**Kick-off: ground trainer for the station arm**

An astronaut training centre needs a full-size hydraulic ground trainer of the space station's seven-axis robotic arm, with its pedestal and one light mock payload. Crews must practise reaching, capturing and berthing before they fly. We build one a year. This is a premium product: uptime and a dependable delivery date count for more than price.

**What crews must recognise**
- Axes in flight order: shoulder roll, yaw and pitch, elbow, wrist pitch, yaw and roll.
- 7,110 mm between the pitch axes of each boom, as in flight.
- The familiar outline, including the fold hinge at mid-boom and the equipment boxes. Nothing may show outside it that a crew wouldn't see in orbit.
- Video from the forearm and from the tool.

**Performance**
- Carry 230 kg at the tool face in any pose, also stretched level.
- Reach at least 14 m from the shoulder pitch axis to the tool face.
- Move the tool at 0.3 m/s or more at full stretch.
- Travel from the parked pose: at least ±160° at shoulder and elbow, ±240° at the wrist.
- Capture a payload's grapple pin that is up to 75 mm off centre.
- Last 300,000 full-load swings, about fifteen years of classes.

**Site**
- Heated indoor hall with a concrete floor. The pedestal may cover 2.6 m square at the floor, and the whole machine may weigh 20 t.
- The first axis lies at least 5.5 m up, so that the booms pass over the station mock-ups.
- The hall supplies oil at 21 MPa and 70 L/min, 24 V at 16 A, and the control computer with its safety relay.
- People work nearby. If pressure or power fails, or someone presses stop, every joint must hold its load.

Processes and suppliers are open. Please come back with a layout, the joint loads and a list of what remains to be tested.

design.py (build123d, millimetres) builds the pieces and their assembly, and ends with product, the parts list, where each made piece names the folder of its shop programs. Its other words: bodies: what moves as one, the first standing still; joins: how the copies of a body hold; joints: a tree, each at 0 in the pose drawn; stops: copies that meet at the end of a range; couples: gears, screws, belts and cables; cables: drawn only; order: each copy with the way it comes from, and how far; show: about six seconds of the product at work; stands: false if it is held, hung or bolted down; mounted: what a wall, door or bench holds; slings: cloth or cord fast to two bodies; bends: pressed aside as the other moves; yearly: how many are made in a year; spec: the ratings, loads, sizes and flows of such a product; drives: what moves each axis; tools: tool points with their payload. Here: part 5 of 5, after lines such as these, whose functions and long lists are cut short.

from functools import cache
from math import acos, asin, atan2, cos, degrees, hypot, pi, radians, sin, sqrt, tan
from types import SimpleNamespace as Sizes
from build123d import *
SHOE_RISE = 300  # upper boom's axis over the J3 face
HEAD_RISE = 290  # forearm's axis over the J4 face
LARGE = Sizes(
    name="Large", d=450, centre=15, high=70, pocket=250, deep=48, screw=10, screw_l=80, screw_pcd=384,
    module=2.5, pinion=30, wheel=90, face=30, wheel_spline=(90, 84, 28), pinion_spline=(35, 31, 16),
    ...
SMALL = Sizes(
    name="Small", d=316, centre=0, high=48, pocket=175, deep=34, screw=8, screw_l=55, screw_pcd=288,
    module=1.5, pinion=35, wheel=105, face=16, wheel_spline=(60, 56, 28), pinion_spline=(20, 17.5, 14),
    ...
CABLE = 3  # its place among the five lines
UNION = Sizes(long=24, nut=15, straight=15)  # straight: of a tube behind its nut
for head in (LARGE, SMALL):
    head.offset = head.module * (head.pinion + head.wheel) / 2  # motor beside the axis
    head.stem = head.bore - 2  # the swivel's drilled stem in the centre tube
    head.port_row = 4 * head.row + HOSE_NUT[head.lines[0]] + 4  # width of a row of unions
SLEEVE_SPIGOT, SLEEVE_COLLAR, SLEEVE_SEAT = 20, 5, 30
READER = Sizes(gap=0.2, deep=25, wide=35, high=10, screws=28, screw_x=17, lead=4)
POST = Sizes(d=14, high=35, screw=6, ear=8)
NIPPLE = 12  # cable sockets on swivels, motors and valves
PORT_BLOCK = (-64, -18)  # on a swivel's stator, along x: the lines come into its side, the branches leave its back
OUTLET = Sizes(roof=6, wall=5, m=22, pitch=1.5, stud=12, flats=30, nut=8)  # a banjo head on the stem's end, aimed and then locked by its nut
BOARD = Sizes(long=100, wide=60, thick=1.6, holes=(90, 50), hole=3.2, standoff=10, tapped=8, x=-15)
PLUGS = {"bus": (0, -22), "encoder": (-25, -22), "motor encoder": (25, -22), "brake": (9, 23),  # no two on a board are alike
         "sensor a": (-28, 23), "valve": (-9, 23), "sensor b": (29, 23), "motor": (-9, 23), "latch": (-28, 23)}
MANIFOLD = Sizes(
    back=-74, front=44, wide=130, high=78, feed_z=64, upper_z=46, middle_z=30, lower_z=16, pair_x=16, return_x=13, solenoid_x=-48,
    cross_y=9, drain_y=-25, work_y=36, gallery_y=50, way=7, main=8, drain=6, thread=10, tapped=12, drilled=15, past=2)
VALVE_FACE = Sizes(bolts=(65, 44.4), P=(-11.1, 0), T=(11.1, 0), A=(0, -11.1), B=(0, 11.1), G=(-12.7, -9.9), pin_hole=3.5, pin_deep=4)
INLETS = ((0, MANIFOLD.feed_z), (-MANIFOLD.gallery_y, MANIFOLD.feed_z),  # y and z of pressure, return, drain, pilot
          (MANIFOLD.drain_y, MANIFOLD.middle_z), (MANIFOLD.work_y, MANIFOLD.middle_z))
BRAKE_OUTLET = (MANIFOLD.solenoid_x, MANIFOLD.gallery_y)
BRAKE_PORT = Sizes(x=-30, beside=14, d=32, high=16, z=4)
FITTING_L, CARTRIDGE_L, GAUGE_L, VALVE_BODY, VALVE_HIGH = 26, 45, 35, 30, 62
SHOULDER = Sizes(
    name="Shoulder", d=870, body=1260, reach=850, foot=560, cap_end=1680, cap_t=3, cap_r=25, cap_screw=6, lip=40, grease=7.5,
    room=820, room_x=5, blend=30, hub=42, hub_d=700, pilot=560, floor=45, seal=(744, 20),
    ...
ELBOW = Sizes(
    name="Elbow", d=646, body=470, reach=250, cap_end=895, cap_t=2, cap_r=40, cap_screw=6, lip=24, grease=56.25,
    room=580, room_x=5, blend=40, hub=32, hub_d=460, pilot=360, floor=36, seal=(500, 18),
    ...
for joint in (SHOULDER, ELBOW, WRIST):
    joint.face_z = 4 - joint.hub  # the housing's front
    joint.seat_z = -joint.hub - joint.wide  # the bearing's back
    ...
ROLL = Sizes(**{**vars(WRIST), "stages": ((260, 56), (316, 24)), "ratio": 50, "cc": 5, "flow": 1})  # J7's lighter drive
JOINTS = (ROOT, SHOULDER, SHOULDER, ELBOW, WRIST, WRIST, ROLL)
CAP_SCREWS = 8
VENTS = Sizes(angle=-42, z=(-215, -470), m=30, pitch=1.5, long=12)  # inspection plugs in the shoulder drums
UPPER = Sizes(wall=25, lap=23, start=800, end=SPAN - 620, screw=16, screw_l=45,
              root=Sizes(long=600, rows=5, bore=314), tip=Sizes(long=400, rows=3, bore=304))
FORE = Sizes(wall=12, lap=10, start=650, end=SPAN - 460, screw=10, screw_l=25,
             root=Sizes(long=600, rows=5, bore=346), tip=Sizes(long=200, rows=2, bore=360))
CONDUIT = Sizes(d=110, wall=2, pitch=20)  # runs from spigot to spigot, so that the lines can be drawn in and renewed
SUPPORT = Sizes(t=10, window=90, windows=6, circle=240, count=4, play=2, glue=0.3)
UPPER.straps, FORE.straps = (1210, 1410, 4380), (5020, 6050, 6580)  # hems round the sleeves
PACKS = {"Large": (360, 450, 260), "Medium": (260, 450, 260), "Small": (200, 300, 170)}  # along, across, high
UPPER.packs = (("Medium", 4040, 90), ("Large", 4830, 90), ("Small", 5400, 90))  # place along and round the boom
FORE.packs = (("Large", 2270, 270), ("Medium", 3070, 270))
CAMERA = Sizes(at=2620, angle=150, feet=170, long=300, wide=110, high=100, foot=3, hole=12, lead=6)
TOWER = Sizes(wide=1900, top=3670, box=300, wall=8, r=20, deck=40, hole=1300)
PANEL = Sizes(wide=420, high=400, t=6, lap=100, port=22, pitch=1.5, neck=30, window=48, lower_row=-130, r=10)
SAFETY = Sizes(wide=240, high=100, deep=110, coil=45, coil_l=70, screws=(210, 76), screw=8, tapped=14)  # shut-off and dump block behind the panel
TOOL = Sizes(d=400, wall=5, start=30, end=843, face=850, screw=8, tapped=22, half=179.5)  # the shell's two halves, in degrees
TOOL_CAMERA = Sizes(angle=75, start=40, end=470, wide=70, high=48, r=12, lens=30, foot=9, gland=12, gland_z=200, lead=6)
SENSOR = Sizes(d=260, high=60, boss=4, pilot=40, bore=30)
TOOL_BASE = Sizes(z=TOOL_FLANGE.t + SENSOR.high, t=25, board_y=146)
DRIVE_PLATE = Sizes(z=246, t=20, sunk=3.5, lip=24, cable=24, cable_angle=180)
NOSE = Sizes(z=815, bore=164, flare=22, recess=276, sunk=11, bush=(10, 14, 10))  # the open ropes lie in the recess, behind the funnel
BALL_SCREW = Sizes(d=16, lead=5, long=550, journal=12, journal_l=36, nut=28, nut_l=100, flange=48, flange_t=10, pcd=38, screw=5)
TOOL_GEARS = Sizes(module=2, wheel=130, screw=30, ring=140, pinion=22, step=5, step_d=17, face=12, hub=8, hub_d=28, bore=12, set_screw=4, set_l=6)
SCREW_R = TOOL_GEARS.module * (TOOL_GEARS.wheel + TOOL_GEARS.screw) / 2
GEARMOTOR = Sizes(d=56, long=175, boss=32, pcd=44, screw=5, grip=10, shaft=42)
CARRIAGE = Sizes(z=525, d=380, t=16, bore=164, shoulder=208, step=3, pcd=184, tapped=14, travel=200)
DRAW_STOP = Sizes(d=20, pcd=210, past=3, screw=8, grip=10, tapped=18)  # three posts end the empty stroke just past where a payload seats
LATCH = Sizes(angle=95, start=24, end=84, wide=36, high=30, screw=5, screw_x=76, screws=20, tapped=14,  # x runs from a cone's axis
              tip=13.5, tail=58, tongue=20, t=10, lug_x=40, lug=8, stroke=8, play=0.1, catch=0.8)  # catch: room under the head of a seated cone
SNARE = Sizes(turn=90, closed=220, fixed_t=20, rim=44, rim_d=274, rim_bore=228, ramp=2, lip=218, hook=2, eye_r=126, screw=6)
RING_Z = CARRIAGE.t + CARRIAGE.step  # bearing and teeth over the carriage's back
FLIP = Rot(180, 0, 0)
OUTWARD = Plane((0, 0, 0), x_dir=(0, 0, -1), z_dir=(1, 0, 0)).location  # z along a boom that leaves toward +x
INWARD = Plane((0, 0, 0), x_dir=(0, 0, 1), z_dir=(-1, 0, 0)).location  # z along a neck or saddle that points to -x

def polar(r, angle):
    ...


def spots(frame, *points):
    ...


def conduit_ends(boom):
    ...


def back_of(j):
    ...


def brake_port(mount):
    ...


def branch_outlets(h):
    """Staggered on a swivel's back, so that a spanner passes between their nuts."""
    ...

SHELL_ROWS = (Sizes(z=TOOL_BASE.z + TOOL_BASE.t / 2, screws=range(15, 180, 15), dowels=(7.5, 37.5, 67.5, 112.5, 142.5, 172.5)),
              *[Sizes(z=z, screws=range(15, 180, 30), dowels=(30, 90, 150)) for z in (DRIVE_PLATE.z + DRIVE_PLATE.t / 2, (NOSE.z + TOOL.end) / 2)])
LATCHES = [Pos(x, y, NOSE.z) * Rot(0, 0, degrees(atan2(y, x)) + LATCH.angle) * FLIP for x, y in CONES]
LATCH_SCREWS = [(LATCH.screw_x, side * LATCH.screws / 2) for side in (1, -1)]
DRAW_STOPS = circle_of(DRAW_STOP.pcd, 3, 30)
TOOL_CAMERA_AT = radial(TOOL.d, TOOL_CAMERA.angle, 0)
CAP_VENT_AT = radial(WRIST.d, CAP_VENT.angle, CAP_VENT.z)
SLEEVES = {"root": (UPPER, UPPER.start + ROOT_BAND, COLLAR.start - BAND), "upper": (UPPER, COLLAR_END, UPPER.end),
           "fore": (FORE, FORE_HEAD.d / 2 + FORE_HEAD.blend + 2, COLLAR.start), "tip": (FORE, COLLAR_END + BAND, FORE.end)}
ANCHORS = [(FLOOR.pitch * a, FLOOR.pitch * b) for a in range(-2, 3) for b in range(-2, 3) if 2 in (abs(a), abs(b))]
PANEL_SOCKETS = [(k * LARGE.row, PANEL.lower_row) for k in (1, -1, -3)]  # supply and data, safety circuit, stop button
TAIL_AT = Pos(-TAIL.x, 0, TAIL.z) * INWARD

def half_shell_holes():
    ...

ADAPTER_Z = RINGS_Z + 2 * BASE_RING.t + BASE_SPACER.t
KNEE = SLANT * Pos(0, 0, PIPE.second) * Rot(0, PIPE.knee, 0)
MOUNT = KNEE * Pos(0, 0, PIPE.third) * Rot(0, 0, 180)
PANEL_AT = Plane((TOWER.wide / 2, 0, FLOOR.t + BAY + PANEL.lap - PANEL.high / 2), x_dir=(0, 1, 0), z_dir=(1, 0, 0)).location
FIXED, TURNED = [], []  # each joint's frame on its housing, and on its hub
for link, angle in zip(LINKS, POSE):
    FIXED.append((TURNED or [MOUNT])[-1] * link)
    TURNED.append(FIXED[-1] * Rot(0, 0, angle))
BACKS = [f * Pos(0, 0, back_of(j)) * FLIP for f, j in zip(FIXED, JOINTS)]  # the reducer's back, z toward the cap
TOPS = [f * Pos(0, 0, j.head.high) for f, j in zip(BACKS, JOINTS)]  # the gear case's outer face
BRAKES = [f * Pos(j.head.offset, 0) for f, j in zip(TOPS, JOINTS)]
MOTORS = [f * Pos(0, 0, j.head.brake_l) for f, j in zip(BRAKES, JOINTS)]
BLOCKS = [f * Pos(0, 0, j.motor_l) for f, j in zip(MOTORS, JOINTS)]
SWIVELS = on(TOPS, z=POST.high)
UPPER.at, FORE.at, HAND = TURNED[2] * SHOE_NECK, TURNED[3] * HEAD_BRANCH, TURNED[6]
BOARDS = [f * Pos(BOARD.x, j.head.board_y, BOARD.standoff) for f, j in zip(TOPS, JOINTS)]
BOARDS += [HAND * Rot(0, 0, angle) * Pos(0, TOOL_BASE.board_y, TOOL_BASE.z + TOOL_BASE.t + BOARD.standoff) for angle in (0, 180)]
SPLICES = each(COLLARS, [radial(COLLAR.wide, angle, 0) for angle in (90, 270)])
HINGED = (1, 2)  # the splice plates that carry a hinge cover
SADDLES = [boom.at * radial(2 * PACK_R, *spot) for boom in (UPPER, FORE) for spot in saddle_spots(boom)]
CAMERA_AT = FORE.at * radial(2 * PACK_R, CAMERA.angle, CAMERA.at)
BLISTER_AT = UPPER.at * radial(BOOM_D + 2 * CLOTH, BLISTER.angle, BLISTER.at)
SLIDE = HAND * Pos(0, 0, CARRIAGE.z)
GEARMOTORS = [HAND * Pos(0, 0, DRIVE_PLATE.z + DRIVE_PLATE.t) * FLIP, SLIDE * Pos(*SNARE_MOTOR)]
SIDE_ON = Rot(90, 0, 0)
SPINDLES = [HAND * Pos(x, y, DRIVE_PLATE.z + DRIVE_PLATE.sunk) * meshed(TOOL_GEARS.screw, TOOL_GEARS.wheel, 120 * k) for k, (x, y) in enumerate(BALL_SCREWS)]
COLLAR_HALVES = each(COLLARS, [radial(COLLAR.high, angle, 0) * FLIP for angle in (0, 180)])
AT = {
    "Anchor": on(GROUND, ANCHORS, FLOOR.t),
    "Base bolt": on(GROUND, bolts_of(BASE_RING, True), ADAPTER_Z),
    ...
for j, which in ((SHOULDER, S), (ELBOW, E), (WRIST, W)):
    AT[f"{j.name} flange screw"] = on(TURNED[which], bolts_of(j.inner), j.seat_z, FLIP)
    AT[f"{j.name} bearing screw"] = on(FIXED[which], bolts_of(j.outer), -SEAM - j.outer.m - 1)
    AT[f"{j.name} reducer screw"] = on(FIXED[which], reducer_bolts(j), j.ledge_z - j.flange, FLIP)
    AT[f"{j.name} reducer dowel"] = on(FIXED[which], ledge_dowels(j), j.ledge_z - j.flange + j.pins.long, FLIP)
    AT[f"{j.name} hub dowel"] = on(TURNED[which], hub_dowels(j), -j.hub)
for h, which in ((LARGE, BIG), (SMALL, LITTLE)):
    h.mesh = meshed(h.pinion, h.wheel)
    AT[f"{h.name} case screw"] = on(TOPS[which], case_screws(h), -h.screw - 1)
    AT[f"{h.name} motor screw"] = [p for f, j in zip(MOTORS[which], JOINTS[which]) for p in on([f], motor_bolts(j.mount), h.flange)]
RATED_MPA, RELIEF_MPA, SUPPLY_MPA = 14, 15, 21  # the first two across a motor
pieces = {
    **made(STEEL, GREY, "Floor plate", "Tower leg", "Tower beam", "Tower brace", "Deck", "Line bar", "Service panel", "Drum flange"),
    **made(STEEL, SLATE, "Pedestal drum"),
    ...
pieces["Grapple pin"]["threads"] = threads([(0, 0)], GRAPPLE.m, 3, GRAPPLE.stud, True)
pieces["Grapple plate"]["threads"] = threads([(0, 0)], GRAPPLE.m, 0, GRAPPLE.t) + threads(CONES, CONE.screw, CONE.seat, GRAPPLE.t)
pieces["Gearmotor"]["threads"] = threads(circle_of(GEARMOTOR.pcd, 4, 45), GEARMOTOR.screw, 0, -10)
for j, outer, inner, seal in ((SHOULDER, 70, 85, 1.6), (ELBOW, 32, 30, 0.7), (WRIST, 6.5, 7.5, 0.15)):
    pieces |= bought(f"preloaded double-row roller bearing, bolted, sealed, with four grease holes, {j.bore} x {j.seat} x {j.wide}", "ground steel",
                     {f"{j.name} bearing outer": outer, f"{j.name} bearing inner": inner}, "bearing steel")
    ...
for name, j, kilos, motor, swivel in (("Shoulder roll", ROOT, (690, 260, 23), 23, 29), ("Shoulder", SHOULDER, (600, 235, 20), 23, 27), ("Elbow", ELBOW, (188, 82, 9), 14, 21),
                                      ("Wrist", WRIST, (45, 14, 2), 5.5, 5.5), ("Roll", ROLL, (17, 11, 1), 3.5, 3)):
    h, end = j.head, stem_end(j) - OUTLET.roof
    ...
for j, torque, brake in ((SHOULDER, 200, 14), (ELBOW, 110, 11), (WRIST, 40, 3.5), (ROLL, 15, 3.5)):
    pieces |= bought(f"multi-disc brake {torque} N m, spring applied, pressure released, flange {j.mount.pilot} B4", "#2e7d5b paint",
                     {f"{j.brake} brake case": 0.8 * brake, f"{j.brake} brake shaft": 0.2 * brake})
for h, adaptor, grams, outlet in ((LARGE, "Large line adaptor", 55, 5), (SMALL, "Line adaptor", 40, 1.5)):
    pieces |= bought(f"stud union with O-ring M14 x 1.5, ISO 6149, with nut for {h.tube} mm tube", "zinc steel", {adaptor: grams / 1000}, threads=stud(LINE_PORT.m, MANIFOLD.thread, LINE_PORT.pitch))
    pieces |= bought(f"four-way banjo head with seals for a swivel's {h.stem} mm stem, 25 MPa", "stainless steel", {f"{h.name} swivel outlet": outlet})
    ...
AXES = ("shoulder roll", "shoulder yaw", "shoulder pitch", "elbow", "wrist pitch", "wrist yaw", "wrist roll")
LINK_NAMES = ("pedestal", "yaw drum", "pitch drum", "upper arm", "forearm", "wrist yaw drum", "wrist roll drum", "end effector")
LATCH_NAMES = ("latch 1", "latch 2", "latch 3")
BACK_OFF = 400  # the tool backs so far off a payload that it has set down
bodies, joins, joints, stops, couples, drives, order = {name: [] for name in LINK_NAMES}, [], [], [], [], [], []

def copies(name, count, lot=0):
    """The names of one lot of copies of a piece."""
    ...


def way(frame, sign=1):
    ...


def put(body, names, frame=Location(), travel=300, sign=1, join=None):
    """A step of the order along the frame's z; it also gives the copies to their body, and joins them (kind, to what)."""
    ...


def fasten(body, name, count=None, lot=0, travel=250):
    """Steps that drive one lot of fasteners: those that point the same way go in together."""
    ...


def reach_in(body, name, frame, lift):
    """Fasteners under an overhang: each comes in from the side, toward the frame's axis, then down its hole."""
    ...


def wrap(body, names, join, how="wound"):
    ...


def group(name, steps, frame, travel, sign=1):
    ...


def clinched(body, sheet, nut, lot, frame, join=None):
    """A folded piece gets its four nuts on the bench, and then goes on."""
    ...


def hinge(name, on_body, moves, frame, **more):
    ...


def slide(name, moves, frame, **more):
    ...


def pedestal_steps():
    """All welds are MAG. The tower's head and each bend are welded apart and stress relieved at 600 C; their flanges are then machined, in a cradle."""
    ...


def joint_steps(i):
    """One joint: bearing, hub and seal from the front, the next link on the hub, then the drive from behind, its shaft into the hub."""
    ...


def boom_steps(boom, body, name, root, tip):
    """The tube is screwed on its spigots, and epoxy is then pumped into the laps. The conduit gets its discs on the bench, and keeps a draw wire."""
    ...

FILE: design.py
def tool_steps():
    b, rear, spindles = "end effector", HAND * FLIP, tuple(f"spindle {k + 1}" for k in range(3))
    ring = group("snare ring", [put("snare", "Turning ring-1"), put(("snare", "carriage"), ["Snare bearing outer-1", "Snare bearing inner-1"], HAND)], HAND, 300)
    joins.append(["Snare bearing outer-1", "Turning ring-1", "glue"])  # retaining compound
    carriage = group("carriage", [
        put("carriage", "Carriage-1"), put(("carriage", "snare rotor"), ["Gearmotor-2", "Gearmotor shaft-2"], rear), *fasten("carriage", "Gearmotor screw", 4, 1),
        ring[1], put("carriage", "Fixed ring-1", HAND), *fasten("carriage", "Ring screw"),
        put("carriage", copies("Fixed eye spring", 3), HAND), put("snare", copies("Turning eye spring", 3), HAND),
        *[wrap("carriage", f"Snare rope-{k}", None, "threaded") for k in (1, 2, 3)],  # each over the next; the screws then go through their eyes
        *fasten("carriage", "Pivot screw", 3, 0), *fasten("snare", "Pivot screw", 3, 1),
        put("snare rotor", "Snare pinion-1", HAND), *fasten("snare rotor", "Gear set screw", 1, 1, 20)], HAND, 300)
    works = [put(b, "Drive plate-1"), put((b, "draw rotor"), ["Gearmotor-1", "Gearmotor shaft-1"], HAND), *fasten(b, "Gearmotor screw", 4, 0),
             put(b, copies("Draw stop", len(DRAW_STOPS)), HAND, 400), *fasten(b, "Draw stop screw"),
             put("draw rotor", "Draw wheel-1", rear), *fasten("draw rotor", "Gear set screw", 1, 0), put(b, "Tool grommet-1", HAND, join=("snap", "Drive plate-1"))]
    for k, spindle in enumerate(spindles, 1):
        works += [put((b, spindle), [f"Spindle bearing outer-{k}", f"Spindle bearing inner-{k}"], rear), put(b, f"Spindle circlip-{k}", rear, join=("snap", "Drive plate-1")),
                  put((spindle, "carriage"), [f"Ball screw-{k}", f"Ball nut-{k}"], HAND),
                  put(spindle, f"Spindle gear-{k}", rear), *fasten(spindle, "Spindle nut", 1, k - 1), *fasten(spindle, "Gear set screw", 1, k + 1, 20)]
        hinge(spindle, b, spindle, SPINDLES[k - 1])
        couples.append({"follows": spindle, "drive": "draw", "ratio": -360 / BALL_SCREW.lead, "between": [f"Ball screw-{k}", f"Ball nut-{k}"], "unit": True})
    nose = [put(b, "Nose ring-1"), put(b, copies("Spindle bush", 3), rear, join=("press", "Nose ring-1"))]
    for k, (latch, place) in enumerate(zip(LATCH_NAMES, LATCHES)):
        parts = [f"Latch case-{k + 1}", f"Latch bolt-{k + 1}"]
        nose += [put((b, latch), parts, rear), *fasten(b, "Latch screw", len(LATCH_SCREWS), k)]
        slide(latch, latch, HAND * place * Pos(LATCH.lug_x, 0, LATCH.t / 2) * OUTWARD, range=[0, LATCH.stroke])
        stops.extend({"joint": latch, "at": end, "between": parts} for end in (0, LATCH.stroke))
        drives.append({"joint": latch, "by": parts, "rated": 6, "peak": 10, "speed": 80})
    nose = group("nose", nose, HAND, 100)
    works += [carriage[1], *reach_in("carriage", "Ball nut screw", HAND, 30), nose[1]]

    g = TOOL_GEARS
    slide("draw", "carriage", SLIDE, range=[-DRAW_STOP.past, CARRIAGE.travel])
    stops.append({"joint": "draw", "at": CARRIAGE.travel, "between": ["Ball nut-1", "Nose ring-1"]})
    stops.append({"joint": "draw", "at": -DRAW_STOP.past, "between": ["Carriage-1", "Draw stop-1"]})
    hinge("draw rotor", b, "draw rotor", GEARMOTORS[0] * FLIP)
    hinge("snare", "carriage", "snare", SLIDE * Pos(0, 0, RING_Z), range=[-SNARE.turn, 0])
    hinge("snare rotor", "carriage", "snare rotor", GEARMOTORS[1])
    couples.append({"follows": "draw rotor", "drive": spindles[0], "ratio": -g.screw / g.wheel, "between": ["Draw wheel-1", "Spindle gear-1"]})
    couples.append({"follows": "snare rotor", "drive": "snare", "ratio": -g.ring / g.pinion, "between": ["Snare pinion-1", "Turning ring-1"]})
    drives.append({"joint": "draw", "by": ["Gearmotor-1", "Gearmotor shaft-1"], "rated": 5100, "peak": 5500, "speed": 5, "brake": True})
    drives.append({"joint": "snare", "by": ["Gearmotor-2", "Gearmotor shaft-2"], "rated": 120, "peak": 130, "speed": 14, "brake": True})
    screws, dowels = ([step for k in range(len(AT[name])) for step in fasten(b, name, 1, k)] for name in ("Shell screw", "Shell dowel"))
    on_base, in_cover = len(SHELL_ROWS[0].screws) - 1, len(half_shell_holes())
    plates = [plate for plate, row in zip(("Tool base-1", "Drive plate-1", "Nose ring-1"), SHELL_ROWS) for _ in row.dowels]
    joins.extend([pin, plate, "press"] for pin, plate in zip(copies("Shell dowel", len(dowels)), 2 * plates))
    return [put(b, "Force sensor-1", HAND), *fasten(b, "Sensor screw"), put(b, "Tool base-1", HAND), *fasten(b, "Tool base screw"),
            *[step for k in (1, 2) for step in (*fasten(b, "Standoff", 4, k + 6), put(b, f"Tool board-{k}", HAND), *fasten(b, "Board screw", 4, k + 6))],
            put(b, "Tool shell-1", HAND * SIDE_ON, sign=-1), *screws[:on_base], ring[0], carriage[0], nose[0], *group("snare works", works, HAND * SIDE_ON, 500),
            *screws[on_base:-in_cover], put(b, "Tool cover-1", HAND * SIDE_ON), *screws[-in_cover:], *dowels, put(b, "Tool camera-1", HAND * TOOL_CAMERA_AT), *fasten(b, "Tool camera screw")]


def cover_steps():
    """After the lines are drawn in and tested: caps, sleeves, collars and packs."""
    caps = (*copies("Shoulder cap", 3), "Elbow cap-1", "Wrist cap-1", "Wrist yaw cap-1", "Wrist cap-2")
    steps = []
    for i, (body, cap) in enumerate(zip(LINK_NAMES, caps)):
        steps += [put(body, cap, BACKS[i], 500), *fasten(body, f"{JOINTS[i].head.name} cap screw", CAP_SCREWS, i % 4, 14)]
        steps += fasten(body, "Inspection plug", len(VENTS.z), i) if JOINTS[i].head is LARGE else []
    steps += [put("forearm", "Elbow hatch-1", FIXED[3]), *fasten("forearm", "Hatch screw"), put(LINK_NAMES[5], "Cap vent-1", FIXED[5] * CAP_VENT_AT, 100, join=("snap", caps[5]))]
    steps += [put("upper arm", "Tail cover-1", TURNED[2] * TAIL_AT, 100), *fasten("upper arm", "Tail screw", travel=100)]
    pair, fitted = 0, {kind: 0 for kind in PACKS}
    for k, (boom, body, tube, wraps) in enumerate(((UPPER, "upper arm", "Upper boom-1", ("Root band-1", "Root sleeve-1", "Collar band-1", "Upper sleeve-1")),
                                                   (FORE, "forearm", "Forearm boom-1", ("Fore sleeve-1", "Collar band-2", "Tip sleeve-1")))):
        for half in (2 * k, 2 * k + 1):
            steps += clinched(body, f"Collar half-{half + 1}", "Collar nut", half, COLLAR_HALVES[half] * FLIP, ("glue", tube))
        for side in (2 * k, 2 * k + 1):
            plate = [put(body, f"Splice plate-{side + 1}", SPLICES[side])]
            if side in HINGED:
                plate = group(f"hinge dummy {k + 1}", [*plate, put(body, f"Hinge cover-{k + 1}", SPLICES[side], join=("weld", f"Splice plate-{side + 1}"))], SPLICES[side], 300)
            steps += [*plate, *fasten(body, "Splice screw", 4, side)]
        steps += [wrap(body, name, ("glue", tube)) for name in wraps]  # held by self-adhesive hook-and-loop tape
        for hem, z in zip(copies("Sleeve hem", len(boom.straps), k), boom.straps):
            steps += [wrap(body, hem, ("sew", f"{which.title()} sleeve-1")) for which, (owner, start, end) in SLEEVES.items() if owner is boom and start < z < end]
        if boom is FORE:
            joins.append(["Fore sleeve-1", "Forearm head-1", "glue"])  # the same tape runs on over the neck
            steps.append(put(body, "Camera grommet-1", CAMERA_AT, join=("snap", tube)))
        for kind in [pack[0] for pack in boom.packs] + ["Camera"] * (boom is FORE):
            out = SADDLES[2 * pair]
            lot = kind in PACKS and 2 * list(PACKS).index(kind) + fitted[kind]
            base = clinched(body, f"{kind} pack base-{fitted[kind] + 1}", "Pack nut", lot, out) if kind in PACKS else [put(body, "Camera-1", out)]
            steps += [*fasten(body, "Saddle washer", 2, pair), put(body, copies("Pack saddle", 2, pair), out), *base, *fasten(body, "Saddle screw", 2, pair)]
            pair += 1
            if kind in PACKS:
                first, second = copies(f"{kind} cover half", 2, fitted[kind])
                steps += group(f"pack cover {pair}", [put(body, first), put(body, second, out * INWARD, join=("weld", first))], out, 300)
                steps += fasten(body, "Pack screw", 4, lot)
                fitted[kind] += 1
    return steps + [put("upper arm", "Blister-1", BLISTER_AT, join=("glue", "Upper sleeve-1"))]  # on hook-and-loop tape too


def payload_steps():
    """The mock payload is TIG welded. The snare draws it on to the nose by its pin, and the three latches then hold it by its cones."""
    b, side = "payload", HAND * SIDE_ON
    steps = [put(b, "Can end-2"), put(b, "Payload can-1", HAND, sign=-1, join=("weld", "Can end-2")), put(b, "Can end-1", HAND, sign=-1, join=("weld", "Payload can-1")),
             put(b, "Hood belly-1", HAND, sign=-1, join=("weld", "Can end-1")), put(b, "Payload mast-1", HAND, 900, -1, ("weld", "Hood belly-1")),
             put(b, "Hood roof-1", HAND, 900, -1, ("weld", "Payload mast-1")), put(b, "Hood pad-1", HAND, sign=-1, join=("weld", "Hood roof-1")),
             put(b, "Hood cheek-1", side, sign=-1, join=("weld", "Hood roof-1", "Hood belly-1")), put(b, "Hood cheek-2", side, join=("weld", "Hood roof-1", "Hood belly-1")),
             put(b, "Payload fin-1", side, sign=-1, join=("weld", "Hood cheek-1")), put(b, "Payload web-1", side, join=("weld", "Hood cheek-2")),
             put(b, "Payload rib-1", HAND, 1200, -1, ("weld", "Hood roof-1", "Payload fin-1", "Payload web-1")),
             *fasten(b, "Pad washer"), put(b, "Grapple plate-1", HAND, sign=-1), *fasten(b, "Pad screw"),
             put(b, "Grapple pin-1", HAND, sign=-1), *fasten(b, "Locating cone"), *fasten(b, "Cone screw")]
    slide("release", b, HAND * Pos(0, 0, TOOL.face), range=[0, BACK_OFF], comes_out=True, holds_by=["Latch bolt-1", "Locating cone-1"],
          after={**dict.fromkeys(LATCH_NAMES, LATCH.stroke), "draw": CARRIAGE.travel, "snare": -SNARE.turn})
    stops.append({"joint": "release", "at": 0, "between": ["Grapple plate-1", "Nose ring-1"]})
    built, taken = group("mock payload", steps, HAND, 1200)
    return [built, {**taken, "aside": {f"Latch bolt-{k}": way(HAND * latch * OUTWARD, LATCH.stroke) for k, latch in enumerate(LATCHES, 1)}}]


order += pedestal_steps() + joint_steps(0) + joint_steps(1) + joint_steps(2)
order += boom_steps(UPPER, "upper arm", "Upper", "Root shoe-1", "Elbow housing-1") + joint_steps(3)
order += boom_steps(FORE, "forearm", "Forearm", "Forearm head-1", "Wrist pitch housing-1") + joint_steps(4) + joint_steps(5) + joint_steps(6)
order += tool_steps() + cover_steps() + payload_steps()

# ================================================================ product: hoses and cables
HOSE, LEAD_WIRE = "black rubber", "grey plastic"
TRUNK = ("#a32a22 rubber", HOSE, HOSE, "#d9822b plastic", "#24509a rubber")  # pressure, pilot, drain, cable, return
FIRST_BEND = (240, 240, SHOE_RISE, HEAD_RISE, 106, 106)  # of the lines, over the hubs of J1 to J6
HOSE_BEND, WRIST_TUBE = 4.2, 10  # a hose's bend radius over its diameter; the short runs in the wrist are steel tubes


def line(body, d, finish, corners, radius=None):
    """A hose or cable along straight runs, with a bend at each corner."""
    radius, ways = radius or 3.3 * d, [(b - a).normalized() for a, b in zip(corners, corners[1:])]
    through = [(corners[0], ways[0])]
    for corner, before, after in zip(corners[1:], ways, ways[1:]):
        back = radius * tan(radians(before.get_angle(after)) / 2)
        through += [(corner - before * back, before), (corner + after * back, after)] if back > 0.5 else [(corner, after)]
    through.append((corners[-1], ways[-1]))
    return {"d": d, "finish": finish, "through": [[body, list(point), list(heading)] for point, heading in through]}


def plug(board, name, rise):
    """The last run of a lead, down into its header."""
    return spots(BOARDS[board], (*PLUGS[name], rise), (*PLUGS[name], BOARD.thick + 1))


def trunk_lines(i):
    """The five lines from the outlet of the swivel before joint i, or from the service panel, to the swivel of joint i."""
    j, h, boom, out = JOINTS[i], JOINTS[i].head, {3: UPPER, 4: FORE}.get(i), []
    inlet, port = back_of(j) - h.high - POST.high - h.swivel_l / 2, PORT_BLOCK[0] - UNION.long
    for k, (d, finish) in enumerate(zip(h.lines, TRUNK)):
        y, cable = (k - 2) * h.row, k == CABLE
        if i == 0:
            start = (*PANEL_SOCKETS[0], PANEL.t - PANEL.neck) if cable else (y, 0, -SAFETY.deep - UNION.long)
            run = spots(PANEL_AT, start, (*start[:2], -TOWER.wide / 2)) + [Vector(0, y, ADAPTER_Z + 280)] + spots(KNEE, (0, y, 0)) + spots(MOUNT, (0, -y, FIRST_BEND[0]))
        else:
            before, level = JOINTS[i - 1].head, FIRST_BEND[i - 1]
            x, side, end = (0, 0, OUTLET.stud) if cable else (before.outlet_x, (2 - k) * before.row, UNION.long)
            rise = level + cable * (25 if boom else -25)
            run = spots(TURNED[i - 1], (x, side, before.outlet_z + before.outlet_t + end), (x, side, rise))
            if boom:
                run += spots(TURNED[i - 1], (450, side, rise), *[(mouth + past, 0, level + (k - 2) * CONDUIT.pitch) for mouth, past in zip(conduit_ends(boom), (-30, 30))])
        if j.name == SHOULDER.name:
            run += spots(FIXED[i], (FIRST_BEND[0] - j.foot, y, inlet))
        elif j is ELBOW:
            beside = -sqrt((h.d / 2 + 1) ** 2 - y * y)
            run += spots(FIXED[i], (-450, y, -j.reach - 80), (beside, y, -j.reach - 80), (beside, y, inlet))
        else:
            run += spots(FIXED[i], (port - (200 if boom else 40), y, inlet))
        run += spots(FIXED[i], (port, y, inlet))
        if cable:
            out.append(line(LINK_NAMES[i], d, finish, run))
        else:
            out.append(line(LINK_NAMES[i], d, finish, run, HOSE_BEND * d) if i < 5 else line(LINK_NAMES[i], WRIST_TUBE, "zinc steel", run))
    return out


def joint_lines(i):
    """Branches inside one joint: swivel to manifold, manifold to brake, and the board's seven leads."""
    j, m, body, manifold = JOINTS[i], MANIFOLD, LINK_NAMES[i], BLOCKS[i]
    h = j.head
    level, tip = h.brake_l + j.motor_l - BOARD.standoff, m.wide / 2 + CARTRIDGE_L  # the manifold over the board; the cartridges' ends
    reader = -h.ring / 2 - READER.gap - READER.deep - READER.lead
    tubes = [line(body, h.tube, "zinc steel", spots(SWIVELS[i], (x, y, h.swivel_l + UNION.long)) + spots(manifold, (x - h.offset, y, z), (m.back - FITTING_L, y, z)))
             for (x, _), (y, z) in zip(branch_outlets(h), INLETS)]
    tubes.append(line(body, SMALL.tube, "zinc steel", spots(manifold, (*BRAKE_OUTLET, -FITTING_L), (*BRAKE_OUTLET, -FITTING_L - UNION.straight - 11), (*brake_port(j.mount), -105))
                      + spots(BRAKES[i], (*brake_port(j.mount), BRAKE_PORT.z + BRAKE_PORT.high + UNION.long))))
    leads = [
        spots(SWIVELS[i], (0, h.swivel_d / 2 + NIPPLE, h.swivel_l - 25)) + plug(i, "bus", POST.high + h.swivel_l - 25 - BOARD.standoff),
        spots(TOPS[i], (reader, 0, READER.high / 2), (reader - 20, 0, READER.high / 2), (reader - 20, h.board_y - 22, 50)) + plug(i, "encoder", 40),
        spots(MOTORS[i], (0, h.motor_d / 2 + NIPPLE, j.motor_l / 2), (0, h.motor_d / 2 + NIPPLE + 32, j.motor_l / 2)) + plug(i, "motor encoder", level - j.motor_l / 2),
        spots(manifold, (m.solenoid_x, tip, m.middle_z), (m.solenoid_x, tip + 20, m.middle_z)) + plug(i, "brake", level + m.middle_z),
        spots(manifold, (-m.pair_x, m.wide / 2 + GAUGE_L, m.lower_z), (-m.pair_x, tip + 18, m.lower_z)) + plug(i, "sensor b", level + m.lower_z),
        spots(manifold, (m.pair_x, m.wide / 2 + GAUGE_L, m.lower_z), (m.pair_x, h.board_y + 29, m.lower_z), (BOARD.x - h.offset, h.board_y + 29, m.lower_z)) + plug(i, "sensor a", level + m.lower_z),
        spots(manifold, (0, 22 + NIPPLE, m.high + VALVE_HIGH - 16), (0, 70, m.high + VALVE_HIGH - 16)) + plug(i, "valve", level + m.high + VALVE_HIGH - 16)]
    return tubes + [line(body, 5, LEAD_WIRE, run) for run in leads]

def tool_lines():
    b, (x, y) = "end effector", polar(SCREW_R, DRIVE_PLATE.cable_angle)
    start, top, motor_end = back_of(ROLL) - SMALL.high - SLEEVE_SEAT - 1, TOOL_BASE.z + TOOL_BASE.t + BOARD.standoff, DRIVE_PLATE.z + DRIVE_PLATE.t + GEARMOTOR.long
    over = DRIVE_PLATE.z + DRIVE_PLATE.t + 20  # where the leads turn down to the grommet
    out = [line(b, 6, TRUNK[CABLE], spots(HAND, (0, side, start), (0, side, top + 50)) + plug(k, "bus", 50)) for k, side in ((7, 5), (8, -5))]
    out.append(line(b, 4, LEAD_WIRE, spots(HAND, (-17, 0, TOOL_BASE.z + SENSOR.boss), (-17, 0, top + 35)) + plug(7, "encoder", 35)))
    out.append(line(b, TOOL_CAMERA.lead, LEAD_WIRE, spots(HAND, (8, 0, start), (8, 0, TOOL_CAMERA.gland_z)) + spots(HAND * TOOL_CAMERA_AT, (TOOL_CAMERA.gland_z, 0, -NIPPLE))))
    for latch, o in zip(LATCHES, (0, 4, -4)):  # along the shell, past the carriage's rim
        out.append(line(b, 3.5, LEAD_WIRE, spots(HAND * latch, (LATCH.end, 0, LATCH.high / 2), (122, 0, LATCH.high / 2), (122, 0, NOSE.z - over - 18))
                        + spots(HAND, (x - o, y, over + 18), (x - o, y, top + 80 + o)) + spots(BOARDS[8] * Pos(*PLUGS["latch"]), (o, 0, 80 + o), (o, 0, BOARD.thick + 1))))
    for name, o in (("motor", -4), ("brake", 0), ("motor encoder", 4)):  # each gearmotor's three leads, side by side
        out.append(line(b, 3.5, LEAD_WIRE, spots(HAND, (o, 0, motor_end), (o, 0, motor_end + 25 + o), (-70 - o, 5, motor_end + 25 + o), (-70 - o, 5, over + 5 + o),
                                                 (x - o, y + 4, over + 5 + o), (x - o, y + 4, top + 60 + o)) + plug(7, name, 60 + o)))
        out.append(line(b, 3.5, LEAD_WIRE, plug(8, name, 60 + o)[::-1] + spots(HAND, (x - o, y - 4, top + 60 + o), (x - o, y - 4, over + o), (-60 - o, -95, over + o), (-60 - o, -95, CARRIAGE.z - GEARMOTOR.long - 24 - o))
                        + spots(GEARMOTORS[1], (-o, 0, -GEARMOTOR.long - 24 - o), (-o, 0, -GEARMOTOR.long))))
        for point in out[-1]["through"][-3:]:  # the service loop's far end rides with the carriage
            point[0] = "carriage"
    return out


camera_lead = line("forearm", CAMERA.lead, LEAD_WIRE, spots(TURNED[3], (-9, 0, LARGE.outlet_z + LARGE.outlet_t + OUTLET.stud), (-9, 0, HEAD_RISE + 45))
                   + spots(FORE.at, *[(*polar(SUPPORT.circle / 2, CAMERA.angle), z) for z in (FORE.start, CAMERA.at)]) + spots(CAMERA_AT, (0, 0, 0)))


def safety_lines():
    """From the safety socket to the stop button's two contacts, and to each valve's coil and spool switch."""
    (x, y), back, coil = PANEL_SOCKETS[1], PANEL.t - PANEL.neck, (SAFETY.wide + SAFETY.coil_l) / 2
    runs = [((x, y - 6, back), (x, y - 6, -60), (PANEL_SOCKETS[2][0], y - 6, -60), (PANEL_SOCKETS[2][0], y - 6, back))]
    runs += [((x + 5 * side, y + 3, back), (x + 5 * side, y + 3, -SAFETY.deep / 2), (side * coil, -70, -SAFETY.deep / 2), (side * coil, -SAFETY.coil / 2, -SAFETY.deep / 2)) for side in (1, -1)]
    return [line("pedestal", 6, LEAD_WIRE, spots(PANEL_AT, *run)) for run in runs]


oil_ways = [spots(BLOCKS[0], (2 + MANIFOLD.back - FITTING_L, y, z), (*port, MANIFOLD.high + 2)) for (y, z), port in zip(INLETS, (VALVE_FACE.P, VALVE_FACE.T))]

RAISED, CARRIED_OVER, SET_DOWN = (dict(zip(AXES, angles)) for angles in (
    (6, 20, -8, -35, 43, 10, 60), (-8, -54.7, 9.3, -19.2, 11.95, 14.3, 270), (-8, -55, 11.87, -20, 10.15, 14.3, 270)))

product = {
    "name": "Ground trainer of the space station arm",
    "yearly": 1,
    "pieces": pieces,
    "bodies": bodies,
    "joins": joins,
    "joints": joints,
    "stops": stops,
    "couples": couples,
    "drives": drives,
    "slings": [[rope, "carriage", "snare"] for rope in copies("Snare rope", 3)],
    "bends": [[rope, "Grapple pin-1"] for rope in copies("Snare rope", 3)],
    "tools": [{"on": "Nose ring-1", "at": list(spots(HAND, (0, 0, TOOL.face))[0]), "payload_kg": 230}],
    # Oil: 21 MPa from the floor unit. Pressure, return and drain each have a fitting of their own kind in the service panel, and the drain's is always open.
    #   Behind it the safety block shuts off and dumps the pressure line, and the pilot line that it branches from it. Hoses are SAE 100R17.
    #   At full speed a shoulder motor takes 49 L/min, the elbow 22, J5 and J6 3.4, J7 0.5, and each servo valve is sized to that;
    #   the controller holds the sum to 60 and the tool to 0.37 m/s, and allows for the booms' sag by the force sensor.
    #   Each swivel passes the lines on through its stem, and branches to its manifold: servo valve, two holding valves, motor; two relief valves lie across the motor.
    #   The solenoid feeds the pilot line to the brake and both holding valves, or vents them to the drain. All seven switch together, so that no joint drives against another's brake.
    # 24 V, 12 A from the control cabinet, fused there at 16 A: panel socket, then from slip ring to slip ring in one cable with the CAN pair and two video coaxes.
    #   The pair ends in 120 ohms in the cabinet and in the second tool board's plug.
    # Stop: the button's two contacts and the block's two spool switches go by the safety socket to the cabinet's safety relay, which has a reset and the hall's other buttons.
    #   It drops both valves of the block (1.25 A each) and the contactors of the 24 V rail. Either sets all brakes and shuts all holding valves; the latches stay shut.
    #   A separate safety controller in the cabinet (24 V, 1 A; it has to come with the trainer, and isn't among the pieces) compares both encoders of each joint over the CAN pair. It trips the relay if they disagree or fall silent,
    #   or if the arm nears a travel end, another link or a place where people work.
    # Each joint board, behind its own 2 A fuse: "bus" from its slip ring; "valve" from the current amplifier to the servo valve (7.5 mA each way);
    #   "brake" from the MOSFET to the solenoid (0.5 A); "sensor a" and "sensor b", 4 to 20 mA loops; "encoder" and "motor encoder", SSI on the board's 5 V, 0.5 A rail.
    # The two tool boards, each behind a 4 A fuse, drive the draw and the snare gearmotor: "motor" from the H-bridge (2.2 A, 2.4 A peak), "brake" (0.3 A) and "motor encoder".
    #   The encoders are absolute over the whole stroke, and the bridge's shunt gives the pull: open, captured and rigidised are read from both.
    #   The first reads the force sensor at "encoder"; the second works the three latches and reads their switches at "latch" (0.75 A).
    #   The controller keeps the latches shut while the sensor feels a payload's weight, and lets neither arm nor draw lift it while only the ropes hold the pin.
    # The boom camera hangs on the elbow's slip ring (0.2 A), the tool camera on J7's (0.35 A), each with a coax of its own. The five packs on the booms are empty dummies.
    "cables": [cable for i in range(7) for cable in trunk_lines(i) + joint_lines(i)] + tool_lines() + [camera_lead] + safety_lines(),
    "order": order,
    "show": [
        {"move": RAISED, "seconds": 1.2},
        {"move": CARRIED_OVER, "seconds": 1.8},
        {"move": SET_DOWN, "seconds": 0.5},
        {"move": {**dict.fromkeys(LATCH_NAMES, LATCH.stroke), "draw": CARRIAGE.travel}, "seconds": 0.3},
        {"move": {"snare": -SNARE.turn}, "seconds": 0.3},
        {"move": {**CARRIED_OVER, "release": BACK_OFF}, "seconds": 0.5},
        {"move": {**SET_DOWN, "release": 0}, "seconds": 0.5},
        {"move": {"snare": 0}, "seconds": 0.3},
        {"move": {**dict.fromkeys(LATCH_NAMES, 0), "draw": 0}, "seconds": 0.3},
        {"move": dict.fromkeys(AXES, 0), "seconds": 2}],
    "stands": False,
    "mounted": ["Floor plate-1", *copies("Anchor", len(ANCHORS))],
    "spec": {"grams": 15100000,
             "volts": 24,
             "flows": [{"of": "oil", "bar": 10 * SUPPLY_MPA, "bore": MANIFOLD.way - 1, "in": list(inlet), "out": list(outlet)} for inlet, outlet in oil_ways]},
}
